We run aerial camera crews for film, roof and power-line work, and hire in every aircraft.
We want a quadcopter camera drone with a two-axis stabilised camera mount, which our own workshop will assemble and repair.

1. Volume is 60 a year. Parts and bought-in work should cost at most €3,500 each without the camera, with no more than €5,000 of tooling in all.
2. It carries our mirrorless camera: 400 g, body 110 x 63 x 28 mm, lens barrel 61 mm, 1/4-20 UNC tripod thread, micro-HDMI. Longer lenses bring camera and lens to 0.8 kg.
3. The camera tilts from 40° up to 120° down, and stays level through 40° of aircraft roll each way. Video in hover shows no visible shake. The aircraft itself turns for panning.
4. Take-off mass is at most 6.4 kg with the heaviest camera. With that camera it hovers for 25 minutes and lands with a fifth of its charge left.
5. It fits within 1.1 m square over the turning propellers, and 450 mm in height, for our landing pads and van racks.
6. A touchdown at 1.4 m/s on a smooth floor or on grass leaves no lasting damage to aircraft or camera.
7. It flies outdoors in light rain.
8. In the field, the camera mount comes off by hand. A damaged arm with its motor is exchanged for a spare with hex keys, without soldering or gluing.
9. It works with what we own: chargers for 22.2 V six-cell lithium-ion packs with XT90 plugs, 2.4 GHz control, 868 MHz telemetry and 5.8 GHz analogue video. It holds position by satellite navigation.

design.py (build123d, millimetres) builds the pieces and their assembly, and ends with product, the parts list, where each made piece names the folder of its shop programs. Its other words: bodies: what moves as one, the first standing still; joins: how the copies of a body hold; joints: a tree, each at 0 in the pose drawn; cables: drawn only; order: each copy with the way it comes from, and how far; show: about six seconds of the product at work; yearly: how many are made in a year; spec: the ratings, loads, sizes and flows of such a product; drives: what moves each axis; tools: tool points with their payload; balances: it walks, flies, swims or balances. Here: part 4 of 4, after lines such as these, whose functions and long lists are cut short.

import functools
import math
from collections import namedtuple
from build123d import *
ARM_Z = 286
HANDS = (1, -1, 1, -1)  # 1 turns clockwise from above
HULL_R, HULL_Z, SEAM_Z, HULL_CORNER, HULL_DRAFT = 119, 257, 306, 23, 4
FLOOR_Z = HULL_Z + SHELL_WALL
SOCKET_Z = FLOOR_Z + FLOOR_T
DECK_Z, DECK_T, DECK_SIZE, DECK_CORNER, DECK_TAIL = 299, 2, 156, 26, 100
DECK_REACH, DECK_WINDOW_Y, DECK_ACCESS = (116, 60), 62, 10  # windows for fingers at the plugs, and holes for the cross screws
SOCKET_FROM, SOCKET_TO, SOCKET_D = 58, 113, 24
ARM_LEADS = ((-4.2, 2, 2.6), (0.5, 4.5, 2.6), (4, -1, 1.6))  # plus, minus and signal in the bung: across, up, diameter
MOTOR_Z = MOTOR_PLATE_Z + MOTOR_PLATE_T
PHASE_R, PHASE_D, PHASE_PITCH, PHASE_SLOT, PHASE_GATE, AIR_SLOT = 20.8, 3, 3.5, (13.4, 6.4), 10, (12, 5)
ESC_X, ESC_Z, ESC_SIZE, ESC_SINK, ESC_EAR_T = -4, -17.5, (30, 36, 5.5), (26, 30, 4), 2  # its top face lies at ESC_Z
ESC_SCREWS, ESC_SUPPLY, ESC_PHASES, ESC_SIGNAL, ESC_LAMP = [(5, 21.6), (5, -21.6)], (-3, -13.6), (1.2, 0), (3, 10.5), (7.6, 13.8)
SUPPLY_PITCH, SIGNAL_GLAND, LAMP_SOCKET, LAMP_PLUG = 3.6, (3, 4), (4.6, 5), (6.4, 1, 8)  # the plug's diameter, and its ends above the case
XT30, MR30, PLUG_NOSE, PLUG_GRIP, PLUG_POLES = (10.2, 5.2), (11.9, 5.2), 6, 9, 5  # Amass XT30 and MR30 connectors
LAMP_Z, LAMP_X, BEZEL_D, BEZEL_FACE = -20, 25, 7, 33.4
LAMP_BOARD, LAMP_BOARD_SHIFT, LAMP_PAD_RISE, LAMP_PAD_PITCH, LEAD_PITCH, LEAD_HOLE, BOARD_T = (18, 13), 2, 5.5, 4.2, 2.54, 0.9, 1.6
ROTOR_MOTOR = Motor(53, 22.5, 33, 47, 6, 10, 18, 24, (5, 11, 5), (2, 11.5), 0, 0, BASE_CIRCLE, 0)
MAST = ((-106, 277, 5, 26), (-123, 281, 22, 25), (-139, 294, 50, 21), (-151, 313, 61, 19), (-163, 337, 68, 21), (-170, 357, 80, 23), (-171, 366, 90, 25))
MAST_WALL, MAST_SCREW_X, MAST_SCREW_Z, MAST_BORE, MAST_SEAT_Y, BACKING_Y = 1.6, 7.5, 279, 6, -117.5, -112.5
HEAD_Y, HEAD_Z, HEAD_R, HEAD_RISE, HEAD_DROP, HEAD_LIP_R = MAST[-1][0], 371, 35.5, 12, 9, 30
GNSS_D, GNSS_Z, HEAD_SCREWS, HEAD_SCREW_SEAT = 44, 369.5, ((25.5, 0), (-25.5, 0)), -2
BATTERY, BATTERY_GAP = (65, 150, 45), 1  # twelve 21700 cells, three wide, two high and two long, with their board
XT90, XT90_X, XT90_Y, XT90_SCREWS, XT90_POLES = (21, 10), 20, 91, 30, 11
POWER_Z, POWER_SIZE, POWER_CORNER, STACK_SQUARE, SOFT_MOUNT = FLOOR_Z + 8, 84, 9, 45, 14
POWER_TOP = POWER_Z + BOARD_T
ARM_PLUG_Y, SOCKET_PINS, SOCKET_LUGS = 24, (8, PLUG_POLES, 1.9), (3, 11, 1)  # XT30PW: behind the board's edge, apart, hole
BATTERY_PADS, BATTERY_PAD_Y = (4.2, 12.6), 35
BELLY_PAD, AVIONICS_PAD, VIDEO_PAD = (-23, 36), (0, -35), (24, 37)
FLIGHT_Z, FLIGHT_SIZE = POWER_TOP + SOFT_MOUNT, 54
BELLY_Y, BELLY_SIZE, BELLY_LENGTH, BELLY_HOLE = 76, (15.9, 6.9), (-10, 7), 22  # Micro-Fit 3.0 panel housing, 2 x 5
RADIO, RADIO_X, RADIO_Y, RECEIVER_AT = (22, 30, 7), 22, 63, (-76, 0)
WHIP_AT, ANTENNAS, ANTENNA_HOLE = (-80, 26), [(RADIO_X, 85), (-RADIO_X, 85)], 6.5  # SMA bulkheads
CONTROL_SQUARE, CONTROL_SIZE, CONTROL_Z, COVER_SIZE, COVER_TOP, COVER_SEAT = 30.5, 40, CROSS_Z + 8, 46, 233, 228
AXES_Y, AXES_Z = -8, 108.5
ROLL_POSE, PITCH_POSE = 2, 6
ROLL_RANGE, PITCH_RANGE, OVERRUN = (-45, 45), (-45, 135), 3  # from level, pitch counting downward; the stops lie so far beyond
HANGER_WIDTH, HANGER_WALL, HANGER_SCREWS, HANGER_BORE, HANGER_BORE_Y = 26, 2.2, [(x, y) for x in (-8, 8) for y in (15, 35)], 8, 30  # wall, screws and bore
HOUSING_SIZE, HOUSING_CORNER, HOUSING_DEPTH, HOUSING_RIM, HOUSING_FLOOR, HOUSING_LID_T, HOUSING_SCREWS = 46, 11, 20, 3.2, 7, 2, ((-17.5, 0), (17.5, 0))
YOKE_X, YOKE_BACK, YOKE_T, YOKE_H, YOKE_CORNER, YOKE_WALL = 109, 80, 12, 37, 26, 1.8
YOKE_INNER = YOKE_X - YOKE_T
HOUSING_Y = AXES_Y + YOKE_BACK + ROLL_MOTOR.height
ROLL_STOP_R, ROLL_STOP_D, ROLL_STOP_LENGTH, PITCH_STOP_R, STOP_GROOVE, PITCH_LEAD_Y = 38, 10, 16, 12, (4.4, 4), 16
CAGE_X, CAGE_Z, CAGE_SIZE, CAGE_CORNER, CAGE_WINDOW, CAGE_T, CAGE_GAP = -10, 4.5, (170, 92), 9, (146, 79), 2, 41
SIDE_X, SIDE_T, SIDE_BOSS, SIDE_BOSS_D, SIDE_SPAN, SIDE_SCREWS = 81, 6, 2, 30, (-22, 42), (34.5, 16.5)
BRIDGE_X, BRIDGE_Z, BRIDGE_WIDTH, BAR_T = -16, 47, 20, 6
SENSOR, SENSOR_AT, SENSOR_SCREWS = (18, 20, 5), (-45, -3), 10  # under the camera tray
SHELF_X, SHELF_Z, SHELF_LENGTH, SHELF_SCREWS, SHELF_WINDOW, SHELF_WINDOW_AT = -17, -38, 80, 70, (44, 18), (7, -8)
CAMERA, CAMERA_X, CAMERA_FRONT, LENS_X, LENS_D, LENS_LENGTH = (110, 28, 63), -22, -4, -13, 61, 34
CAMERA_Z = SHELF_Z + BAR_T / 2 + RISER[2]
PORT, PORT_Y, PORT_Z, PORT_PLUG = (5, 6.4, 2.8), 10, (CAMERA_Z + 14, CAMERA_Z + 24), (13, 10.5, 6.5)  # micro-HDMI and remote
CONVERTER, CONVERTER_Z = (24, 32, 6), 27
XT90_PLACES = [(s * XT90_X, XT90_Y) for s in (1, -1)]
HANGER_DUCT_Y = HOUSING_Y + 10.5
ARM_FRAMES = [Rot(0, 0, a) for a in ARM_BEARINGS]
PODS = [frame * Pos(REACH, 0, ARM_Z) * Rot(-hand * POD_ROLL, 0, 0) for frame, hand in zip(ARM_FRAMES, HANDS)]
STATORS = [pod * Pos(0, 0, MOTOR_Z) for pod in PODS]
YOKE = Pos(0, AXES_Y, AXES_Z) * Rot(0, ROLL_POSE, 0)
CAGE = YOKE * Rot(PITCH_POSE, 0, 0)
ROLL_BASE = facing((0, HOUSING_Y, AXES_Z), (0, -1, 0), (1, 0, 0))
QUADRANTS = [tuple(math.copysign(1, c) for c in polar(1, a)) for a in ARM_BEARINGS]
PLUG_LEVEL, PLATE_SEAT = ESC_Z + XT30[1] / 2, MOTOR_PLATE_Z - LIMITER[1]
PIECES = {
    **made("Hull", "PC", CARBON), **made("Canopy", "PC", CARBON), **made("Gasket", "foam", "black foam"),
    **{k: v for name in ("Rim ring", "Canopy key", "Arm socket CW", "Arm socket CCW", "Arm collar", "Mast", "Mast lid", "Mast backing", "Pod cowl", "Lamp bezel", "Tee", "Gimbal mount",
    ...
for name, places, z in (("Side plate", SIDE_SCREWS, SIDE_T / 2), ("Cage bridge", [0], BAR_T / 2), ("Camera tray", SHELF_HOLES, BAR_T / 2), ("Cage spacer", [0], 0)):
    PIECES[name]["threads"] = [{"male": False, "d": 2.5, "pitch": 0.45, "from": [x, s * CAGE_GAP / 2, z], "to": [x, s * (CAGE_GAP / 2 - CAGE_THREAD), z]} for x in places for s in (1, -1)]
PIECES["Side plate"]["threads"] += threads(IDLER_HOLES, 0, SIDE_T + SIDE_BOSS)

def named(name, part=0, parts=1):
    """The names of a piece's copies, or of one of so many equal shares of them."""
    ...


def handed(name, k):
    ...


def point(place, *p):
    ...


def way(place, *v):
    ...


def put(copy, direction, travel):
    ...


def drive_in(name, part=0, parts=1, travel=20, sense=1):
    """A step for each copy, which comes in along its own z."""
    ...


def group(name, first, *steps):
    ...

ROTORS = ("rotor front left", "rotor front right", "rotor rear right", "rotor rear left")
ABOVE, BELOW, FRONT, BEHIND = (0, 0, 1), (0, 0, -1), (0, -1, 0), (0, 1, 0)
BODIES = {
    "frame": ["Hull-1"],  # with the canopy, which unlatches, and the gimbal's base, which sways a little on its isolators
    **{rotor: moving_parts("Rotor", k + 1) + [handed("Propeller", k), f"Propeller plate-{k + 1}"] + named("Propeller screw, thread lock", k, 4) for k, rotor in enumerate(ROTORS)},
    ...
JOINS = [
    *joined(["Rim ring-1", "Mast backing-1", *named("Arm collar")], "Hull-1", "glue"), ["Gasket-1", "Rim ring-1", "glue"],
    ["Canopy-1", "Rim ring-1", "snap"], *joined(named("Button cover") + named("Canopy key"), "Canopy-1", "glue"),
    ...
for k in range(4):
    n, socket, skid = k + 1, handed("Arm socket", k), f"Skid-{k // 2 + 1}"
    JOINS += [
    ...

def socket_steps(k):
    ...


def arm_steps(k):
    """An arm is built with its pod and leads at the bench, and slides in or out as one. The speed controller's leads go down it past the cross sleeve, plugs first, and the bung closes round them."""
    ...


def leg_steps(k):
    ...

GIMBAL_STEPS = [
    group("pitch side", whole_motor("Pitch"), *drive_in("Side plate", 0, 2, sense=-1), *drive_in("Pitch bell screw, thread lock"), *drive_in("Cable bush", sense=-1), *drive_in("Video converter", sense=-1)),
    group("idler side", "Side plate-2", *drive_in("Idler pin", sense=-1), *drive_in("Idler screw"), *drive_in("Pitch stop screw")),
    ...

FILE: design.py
ORDER = [
    {"put": ["Hull-1"]},
    group("floor", "Floor plate-1", *drive_in("Stack standoff", sense=-1), *drive_in("Belly socket")), put("@floor", ABOVE, 60),
    group("mast", "Mast-1", *drive_in("Mast insert"), put("Satellite receiver-1", ABOVE, 20), put("Mast lid-1", ABOVE, 20), *drive_in("Head screw")),
    put("Mast backing-1", BEHIND, 20), put("@mast", FRONT, 30), *drive_in("Mast screw"),
    *drive_in("Antenna"), *drive_in("Antenna nut"), put(["Radio receiver-1", "Video transmitter-1", "Telemetry radio-1"], ABOVE, 50),
    *[step for k in range(4) for step in socket_steps(k)],
    group("power", "Power board-1", *drive_in("Arm supply socket")), put("@power", ABOVE, 50), *drive_in("Soft mount", travel=50), put("Flight controller-1", ABOVE, 30), *drive_in("Controller screw"),
    group("deck", "Deck-1", *drive_in("Tray standoff", sense=-1)), put("@deck", ABOVE, 30), *drive_in("Deck screw"),
    *[{"put": [copy], "path": [[0, 0, -10], [-x, DECK_WINDOW_Y - y, 0], [0, 0, 40]]} for copy, (x, y) in zip(named("Battery socket"), XT90_PLACES)], *drive_in("Socket screw"),
    *[step for k in range(4) for step in arm_steps(k)],
    put("Rim ring-1", ABOVE, 30), put("Gasket-1", ABOVE, 40), put("Battery tray-1", ABOVE, 40), *drive_in("Tray screw"),
    *leg_steps(0), *leg_steps(1), *drive_in("Leg screw"),
    *GIMBAL_STEPS,
    *[step for k in range(4) for step in (put(handed("Propeller", k), way(PODS[k], 0, 0, 1), 20), *drive_in("Propeller plate", k, 4), *drive_in("Propeller screw, thread lock", k, 4))],
    put(named("Battery"), ABOVE, 40), {"put": named("Battery strap"), "in_place": "wound"}, *drive_in("Battery plug"),
    group("canopy", "Canopy-1", *drive_in("Button cover"), *[put(key, (-s, 0, 0), 15) for key, s in zip(named("Canopy key"), (1, -1))]), put("@canopy", ABOVE, 70),
]


# ---------------------------------------------------------------- harness

def lead(d, finish, *corners):
    """A cable along corners, each a point of the frame or (body, point), with its bends rounded to 3.4 diameters."""
    bodies, points = zip(*[(c[0], Vector(c[1])) if not isinstance(c, Vector) and isinstance(c[0], str) else ("frame", Vector(c)) for c in corners])
    ways = [(b - a).normalized() for a, b in zip(points, points[1:])]
    through = [(bodies[0], points[0], ways[0])]
    for body, p, u, v in zip(bodies[1:], points[1:], ways, ways[1:]):
        half, r = math.radians(u.get_angle(v)) / 2, 3.4 * d
        if half < 0.02:
            through.append((body, p, v))
            continue
        reach = max(r * math.tan(half), 2)
        r = reach / math.tan(half)
        middle = [(body, p + (v - u).normalized() * r * (1 / math.cos(half) - 1), (u + v).normalized())] if half > 0.4 else []
        through += [(body, p - u * reach, u), *middle, (body, p + v * reach, v)]
    through.append((bodies[-1], points[-1], ways[-1]))
    return {"d": d, "finish": finish, "through": [[body, [round(c, 2) for c in p], [round(c, 3) for c in v]] for body, p, v in through]}


RED, DARK, GREY, WHITE, YELLOW = "red rubber", "black rubber", "grey rubber", "white rubber", "yellow rubber"


def arm_leads(k):
    """From the boards through the arm to the speed controller, and from that to the motor and the lamp. Each loops before its plug, so that this can be pulled,
    and in the pod, so that the controller can be let down."""
    hub, pod, (sx, sy) = (lambda *p: point(ARM_FRAMES[k], *p)), (lambda *p: point(PODS[k], *p)), QUADRANTS[k]
    tail, level, side, low = POWER_SIZE / 2 + PLUG_NOSE + PLUG_GRIP, POWER_TOP + XT30[1] / 2, 4.4 * sx * sy, ESC_Z + LAMP_PLUG[2]
    leads = []
    for colour, s, top, (across, up, d) in zip((RED, DARK), (1, -1), (ARM_Z + 4.8, ARM_Z + 2), ARM_LEADS):
        y, pole = ARM_PLUG_Y - s * sx * sy * PLUG_POLES / 2, ESC_SUPPLY[1] - s * SUPPLY_PITCH / 2
        loop = [(sx * x, sy * y, z) for x, z in ((tail, level), (tail + 10, level), (tail + 10, top), (y - abs(side) * math.sqrt(2), top))]
        leads.append(lead(d, colour, *loop, hub(SOCKET_TO, side, top), pod(-60, across, up), pod(11, across, up), pod(11, pole, PLUG_LEVEL), pod(ESC_SUPPLY[0], pole, PLUG_LEVEL)))
    across, up, d = ARM_LEADS[2]
    leads.append(lead(d, WHITE, hub(23, 0, ARM_Z + 0.5), hub(50, -side, ARM_Z), hub(SOCKET_TO, -side, ARM_Z), pod(-60, across, up), pod(ESC_SIGNAL[0], across, up), pod(*ESC_SIGNAL, -8), pod(*ESC_SIGNAL, ESC_Z + SIGNAL_GLAND[1])))
    for colour, s in ((YELLOW, 1), (DARK, -1)):
        y, z, (x, pin) = s * LAMP_PAD_PITCH / 2, LAMP_Z + LAMP_PAD_RISE, ESC_LAMP
        leads.append(lead(1.2, colour, pod(x, pin + s, low), pod(x, pin + s, s - 2), pod(19, 14 + s, s - 2), pod(18.5, y, z), pod(LAMP_X - BOARD_T, y, z)))
    for y in (-PHASE_PITCH, 0, PHASE_PITCH):
        leads.append(lead(PHASE_D, DARK, pod(PHASE_R, y, MOTOR_Z + ROTOR_MOTOR.core_z - 1.2), pod(PHASE_R, y, PLUG_LEVEL), pod(ESC_PHASES[0] + PLUG_GRIP, y, PLUG_LEVEL)))
    return leads


def battery_leads(s):
    leads = []
    for colour, pole, pad in zip((RED, DARK), (-1, 1), BATTERY_PADS):
        x = s * (XT90_X + pole * XT90_POLES / 2)
        leads += [lead(4, colour, (x, BATTERY[1] / 2, 341), (x, XT90_Y, 341), (x, XT90_Y, DECK_Z + 25)),
                  lead(4, colour, (x, XT90_Y, DECK_Z - 9), (x, XT90_Y, 273), (s * pad, BATTERY_PAD_Y, 284.5), (s * pad, BATTERY_PAD_Y, POWER_TOP))]
    return leads


def through_yoke(side, z, level, y_end):
    """Corners of a lead from the roll motor's hollow shaft, where it lies so far beside and above the axis, along the yoke at its own level."""
    back, arm, slant = YOKE_BACK - 7 + side, YOKE_X - 4.5 - side, 155 + side / 2
    return [("yoke", point(YOKE, *p)) for p in ((side, back, z), (slant - back, back, level), (arm, slant - arm, level), (arm, y_end, level))]


def down_hanger(x, z):
    """Corners of a lead from the gimbal controller down the hanger to the roll axis; it runs behind the others if it ends below them."""
    y = -0.8 * z
    return [(x, CONTROL_SIZE / 2, PLUG_Z + y), (x, HANGER_BORE_Y + y, PLUG_Z + y), (x, HANGER_BORE_Y + y, 205), (x, 57 + y, 186 + y), (x, 79 + y, 166 + y), (x, HANGER_DUCT_Y + y, 150),
            (x, HANGER_DUCT_Y + y, AXES_Z + z)]


def roll_lead(core):
    """Three phase cores and the encoder's lead run side by side down the hanger to the roll motor's base."""
    behind = HOUSING_Y + 8
    way_down = ((-5.5, CONTROL_SIZE / 2, PLUG_Z), (-5.5, 29, PLUG_Z), (-19, 48, 222), (-19, 75, 187), (-20, behind, 160), (-26.7, behind, 130), (-26.7, behind, AXES_Z), (-26.7, HOUSING_Y, AXES_Z))
    return lead(1.1, WHITE if core < 1 else GREY, *[(x + 1.1 * core, y, z) for x, y, z in way_down])


def in_cage(*corners):
    return [("cage", point(CAGE, *p)) for p in corners]


PLUG_Z, SOCKETS_Z, FLIGHT_EDGE = CONTROL_Z + BOARD_T + 2.2, FLIGHT_Z + BOARD_T + 2.5, FLIGHT_SIZE / 2 - 0.5
RECEIVER_TOP, RADIO_TOP, BELLY_TOP, BELLY_END = FLOOR_Z + RADIO[2], SOCKET_Z + RADIO[2], SOCKET_Z + BELLY_LENGTH[1], SOCKET_Z + BELLY_LENGTH[0] - 8
CAMERA_LEAD_Y, SENSOR_Z = HOUSING_Y + HOUSING_DEPTH + HOUSING_LID_T + 6, SHELF_Z - (BAR_T + SENSOR[2]) / 2
PORT_END, CONVERTER_X, CONVERTER_LOW = CAMERA_X + CAMERA[0] / 2 + PORT_PLUG[0], CAGE_X + SIDE_X - (SIDE_T + CONVERTER[2]) / 2, CONVERTER_Z - CONVERTER[0] / 2

# Rails:
#   22.2 V (25.2 full), about 27 A in hover and 95 A at most: two protected packs in parallel, charged and plugged as a pair; XT90-S plugs, 12 AWG to the power board and its four shunts.
#     The video transmitter hangs on it behind a 1 A fuse.
#   5 V, 2 A, from a 5 A converter behind a 3 A fuse: flight controller, satellite receiver, receiver, telemetry radio.
#   12 V, 3.4 A, from a second 5 A converter, with a 4 A fuse before and behind it: a JST VH plug and 20 AWG to the belly socket, for both gimbal motors at their peak and the video converter.
# Each rotor motor: three 16 AWG phase leads and an MR30 plug in a sealing boot from its 40 A speed controller, which is set to limit at 26 A and 5500 rpm. That takes 23 A at most,
#   by a twisted 16 AWG pair and a signal pair that are potted into it and run through the arm to their plugs in the dry hull, and gives the pod's lamp its 5 V by a sealed plug. At power-up the flight controller sends it the direction for its corner.
# Roll and pitch motors: a 1.5 A driver each on the gimbal controller, three 26 AWG cores and an encoder lead; those for pitch pass the roll motor's hollow shaft.
# Attitude sensor (I2C to the gimbal controller) and video converter (12 V, composite video and shutter from the belly plug): through both hollow shafts.
#   These leads are threaded with bare crimp contacts, which then click into their plugs; the camera's own short leads stay in the cage.
# No brakes or fans. The transmitter's switch disarms the motors; the battery plugs are the isolator.
CABLES = [
    *[cable for k in range(4) for cable in arm_leads(k)], *battery_leads(1), *battery_leads(-1),
    lead(1.8, RED, (*AVIONICS_PAD, POWER_TOP), (*AVIONICS_PAD, SOCKETS_Z), (0, -FLIGHT_EDGE, SOCKETS_Z)),
    lead(2, GREY, (7, -FLIGHT_EDGE, SOCKETS_Z), (7, -60, SOCKETS_Z), (0, -95, MAST_SCREW_Z), (0, -119, MAST_SCREW_Z), (0, -130, 285), *[(0, y, z) for y, z, _, _ in MAST[2:-1]], (0, HEAD_Y, GNSS_Z - 2.5)),
    lead(1.6, GREY, (-70, 6, RECEIVER_TOP), (-70, 6, SOCKETS_Z), (-FLIGHT_EDGE, 6, SOCKETS_Z)),
    lead(2, DARK, (WHIP_AT[0], 11, RECEIVER_TOP), (WHIP_AT[0], 11, 273), (*WHIP_AT, 273), (*WHIP_AT, 218), (WHIP_AT[0] - 7, WHIP_AT[1], 205)),  # the receiver's whip antenna
    lead(1.6, GREY, (-30, 62, RADIO_TOP), (-28, 58, 287.5), (-7, 42, 287.5), (-7, FLIGHT_EDGE, SOCKETS_Z + 1)),
    lead(1.6, RED, (30, 54, RADIO_TOP), (30, 54, 279), (*VIDEO_PAD, 279), (*VIDEO_PAD, POWER_TOP)),
    *[lead(1.5, DARK, (x, y - 11, RADIO_TOP), (x, y - 11, 271.5), (x, y, 271.5), (x, y, HULL_Z + 7)) for x, y in ANTENNAS],
    lead(3, RED, (-4, BELLY_Y, BELLY_TOP), (-4, BELLY_Y, 291.5), (*BELLY_PAD, 291.5), (*BELLY_PAD, POWER_TOP)),
    lead(1.5, WHITE, (1, BELLY_Y, BELLY_TOP), (1, BELLY_Y, 289), (0, 36, SOCKETS_Z + 1), (0, FLIGHT_EDGE, SOCKETS_Z + 1)),
    lead(1.5, YELLOW, (5, BELLY_Y, BELLY_TOP), (5, BELLY_Y, 272), (13, 66, 272), (13, 66, RADIO_TOP)),
    lead(3, DARK, (-4, BELLY_Y, BELLY_END), (-4, BELLY_Y, PLUG_Z + 1), (-32, 52, PLUG_Z + 1), (-36, 0, PLUG_Z), (-CONTROL_SIZE / 2, 0, PLUG_Z)),
    *[roll_lead(core) for core in (-1.5, -0.5, 0.5, 1.5)],
    lead(2.4, DARK, *down_hanger(-1.1, 1.1), *through_yoke(-1.1, 1.1, 0.8, PITCH_LEAD_Y), ("yoke", point(YOKE, YOKE_INNER, PITCH_LEAD_Y, 0.8))),
    lead(1.5, WHITE, *down_hanger(1.1, 1.1), *through_yoke(1.1, 1.1, 3, PITCH_LEAD_Y), ("yoke", point(YOKE, YOKE_INNER, PITCH_LEAD_Y, 3))),
    lead(1.5, GREY, *down_hanger(1, -1.1), *through_yoke(1, -1.1, -1.2, 1), *in_cage((49, 1, -1.2), (50, -10, SENSOR_Z), (SENSOR_AT[0] + SENSOR[0] / 2, -10, SENSOR_Z))),
    lead(2, DARK, (4, BELLY_Y, BELLY_END), (4, BELLY_Y, 224), (-4, 110, 220), (-38, CAMERA_LEAD_Y, 219), (-19, CAMERA_LEAD_Y, 125),
         (-1, CAMERA_LEAD_Y, AXES_Z - 1.3), *through_yoke(-1, -1.3, -1.5, -1), *in_cage((54, -1, -1.5), (54, -1, CONVERTER_Z), (CONVERTER_X - CONVERTER[2] / 2, -1, CONVERTER_Z))),
    lead(2.4, DARK, *in_cage((PORT_END, PORT_Y, PORT_Z[0]), (56, PORT_Y, PORT_Z[0]), (59, -13, -32), (CONVERTER_X, -12, CONVERTER_LOW))),
    lead(1.5, DARK, *in_cage((PORT_END, PORT_Y, PORT_Z[1]), (52, PORT_Y, PORT_Z[1]), (61, 18, -10), (CONVERTER_X, 12, CONVERTER_LOW))),
]

SPIN = {rotor: 1440 for rotor in ROTORS}

product = {
    "name": "Quadcopter camera drone with two-axis gimbal",
    "yearly": 60,
    "balances": True,  # it flies
    "pieces": PIECES,
    "bodies": BODIES,
    "joins": JOINS,
    "joints": [
        *[{"name": rotor, "type": "hinge", "on": "frame", "moves": rotor, "at": point(stator, 0, 0, 9), "axis": way(stator, 0, 0, -hand)} for rotor, stator, hand in zip(ROTORS, STATORS, HANDS)],
        {"name": "gimbal roll", "type": "hinge", "on": "frame", "moves": "yoke", "at": point(ROLL_BASE, 0, 0, 9), "axis": BEHIND, "range": [a - ROLL_POSE for a in ROLL_RANGE]},
        {"name": "gimbal pitch", "type": "hinge", "on": "yoke", "moves": "cage", "at": YOKE.position, "axis": way(YOKE, 1, 0, 0), "range": [a - PITCH_POSE for a in PITCH_RANGE]},
    ],
    "drives": [
        *[{"joint": rotor, "by": [f"Rotor motor stator-{k + 1}", f"Rotor motor bell-{k + 1}"], "rated": 0.5, "peak": 0.75, "speed": 5500 * 6} for k, rotor in enumerate(ROTORS)],
        {"joint": "gimbal roll", "by": ["Roll motor stator-1", "Roll motor bell-1"], "rated": 0.25, "peak": 0.4, "speed": 150},
        {"joint": "gimbal pitch", "by": ["Pitch motor stator-1", "Pitch motor bell-1"], "rated": 0.18, "peak": 0.3, "speed": 150},
    ],
    "tools": [{"on": "Camera-1", "at": point(CAGE, LENS_X, CAMERA_FRONT - LENS_LENGTH, CAMERA_Z + CAMERA[2] / 2), "payload_kg": 0.4}],  # a longer lens on the 400 g camera that is drawn, which makes the gimbal's 800 g
    "cables": CABLES,
    "order": ORDER,
    "show": [
        {"move": {**SPIN, "gimbal pitch": -40}, "seconds": 1.5, "steady": True},
        {"move": {**{r: 2 * a for r, a in SPIN.items()}, "gimbal pitch": 84}, "seconds": 1.5, "steady": True},
        {"move": {**{r: 3 * a for r, a in SPIN.items()}, "gimbal pitch": 20, "gimbal roll": 28}, "seconds": 1.2, "steady": True},
        {"move": {**{r: 4 * a for r, a in SPIN.items()}, "gimbal roll": -28}, "seconds": 1.2, "steady": True},
        {"move": {**{r: 5 * a for r, a in SPIN.items()}, "gimbal pitch": 0, "gimbal roll": 0}, "seconds": 1.2, "steady": True},
    ],
    "spec": {"grams": 4800,
             "volts": 22.2, "use": "outdoor", "rpm": 3600,
             "loads": [{"on": f"Motor plate-{k + 1}", "newtons": 31, "way": way(pod, 0, 0, 1)} for k, pod in enumerate(PODS)]},  # full thrust
}
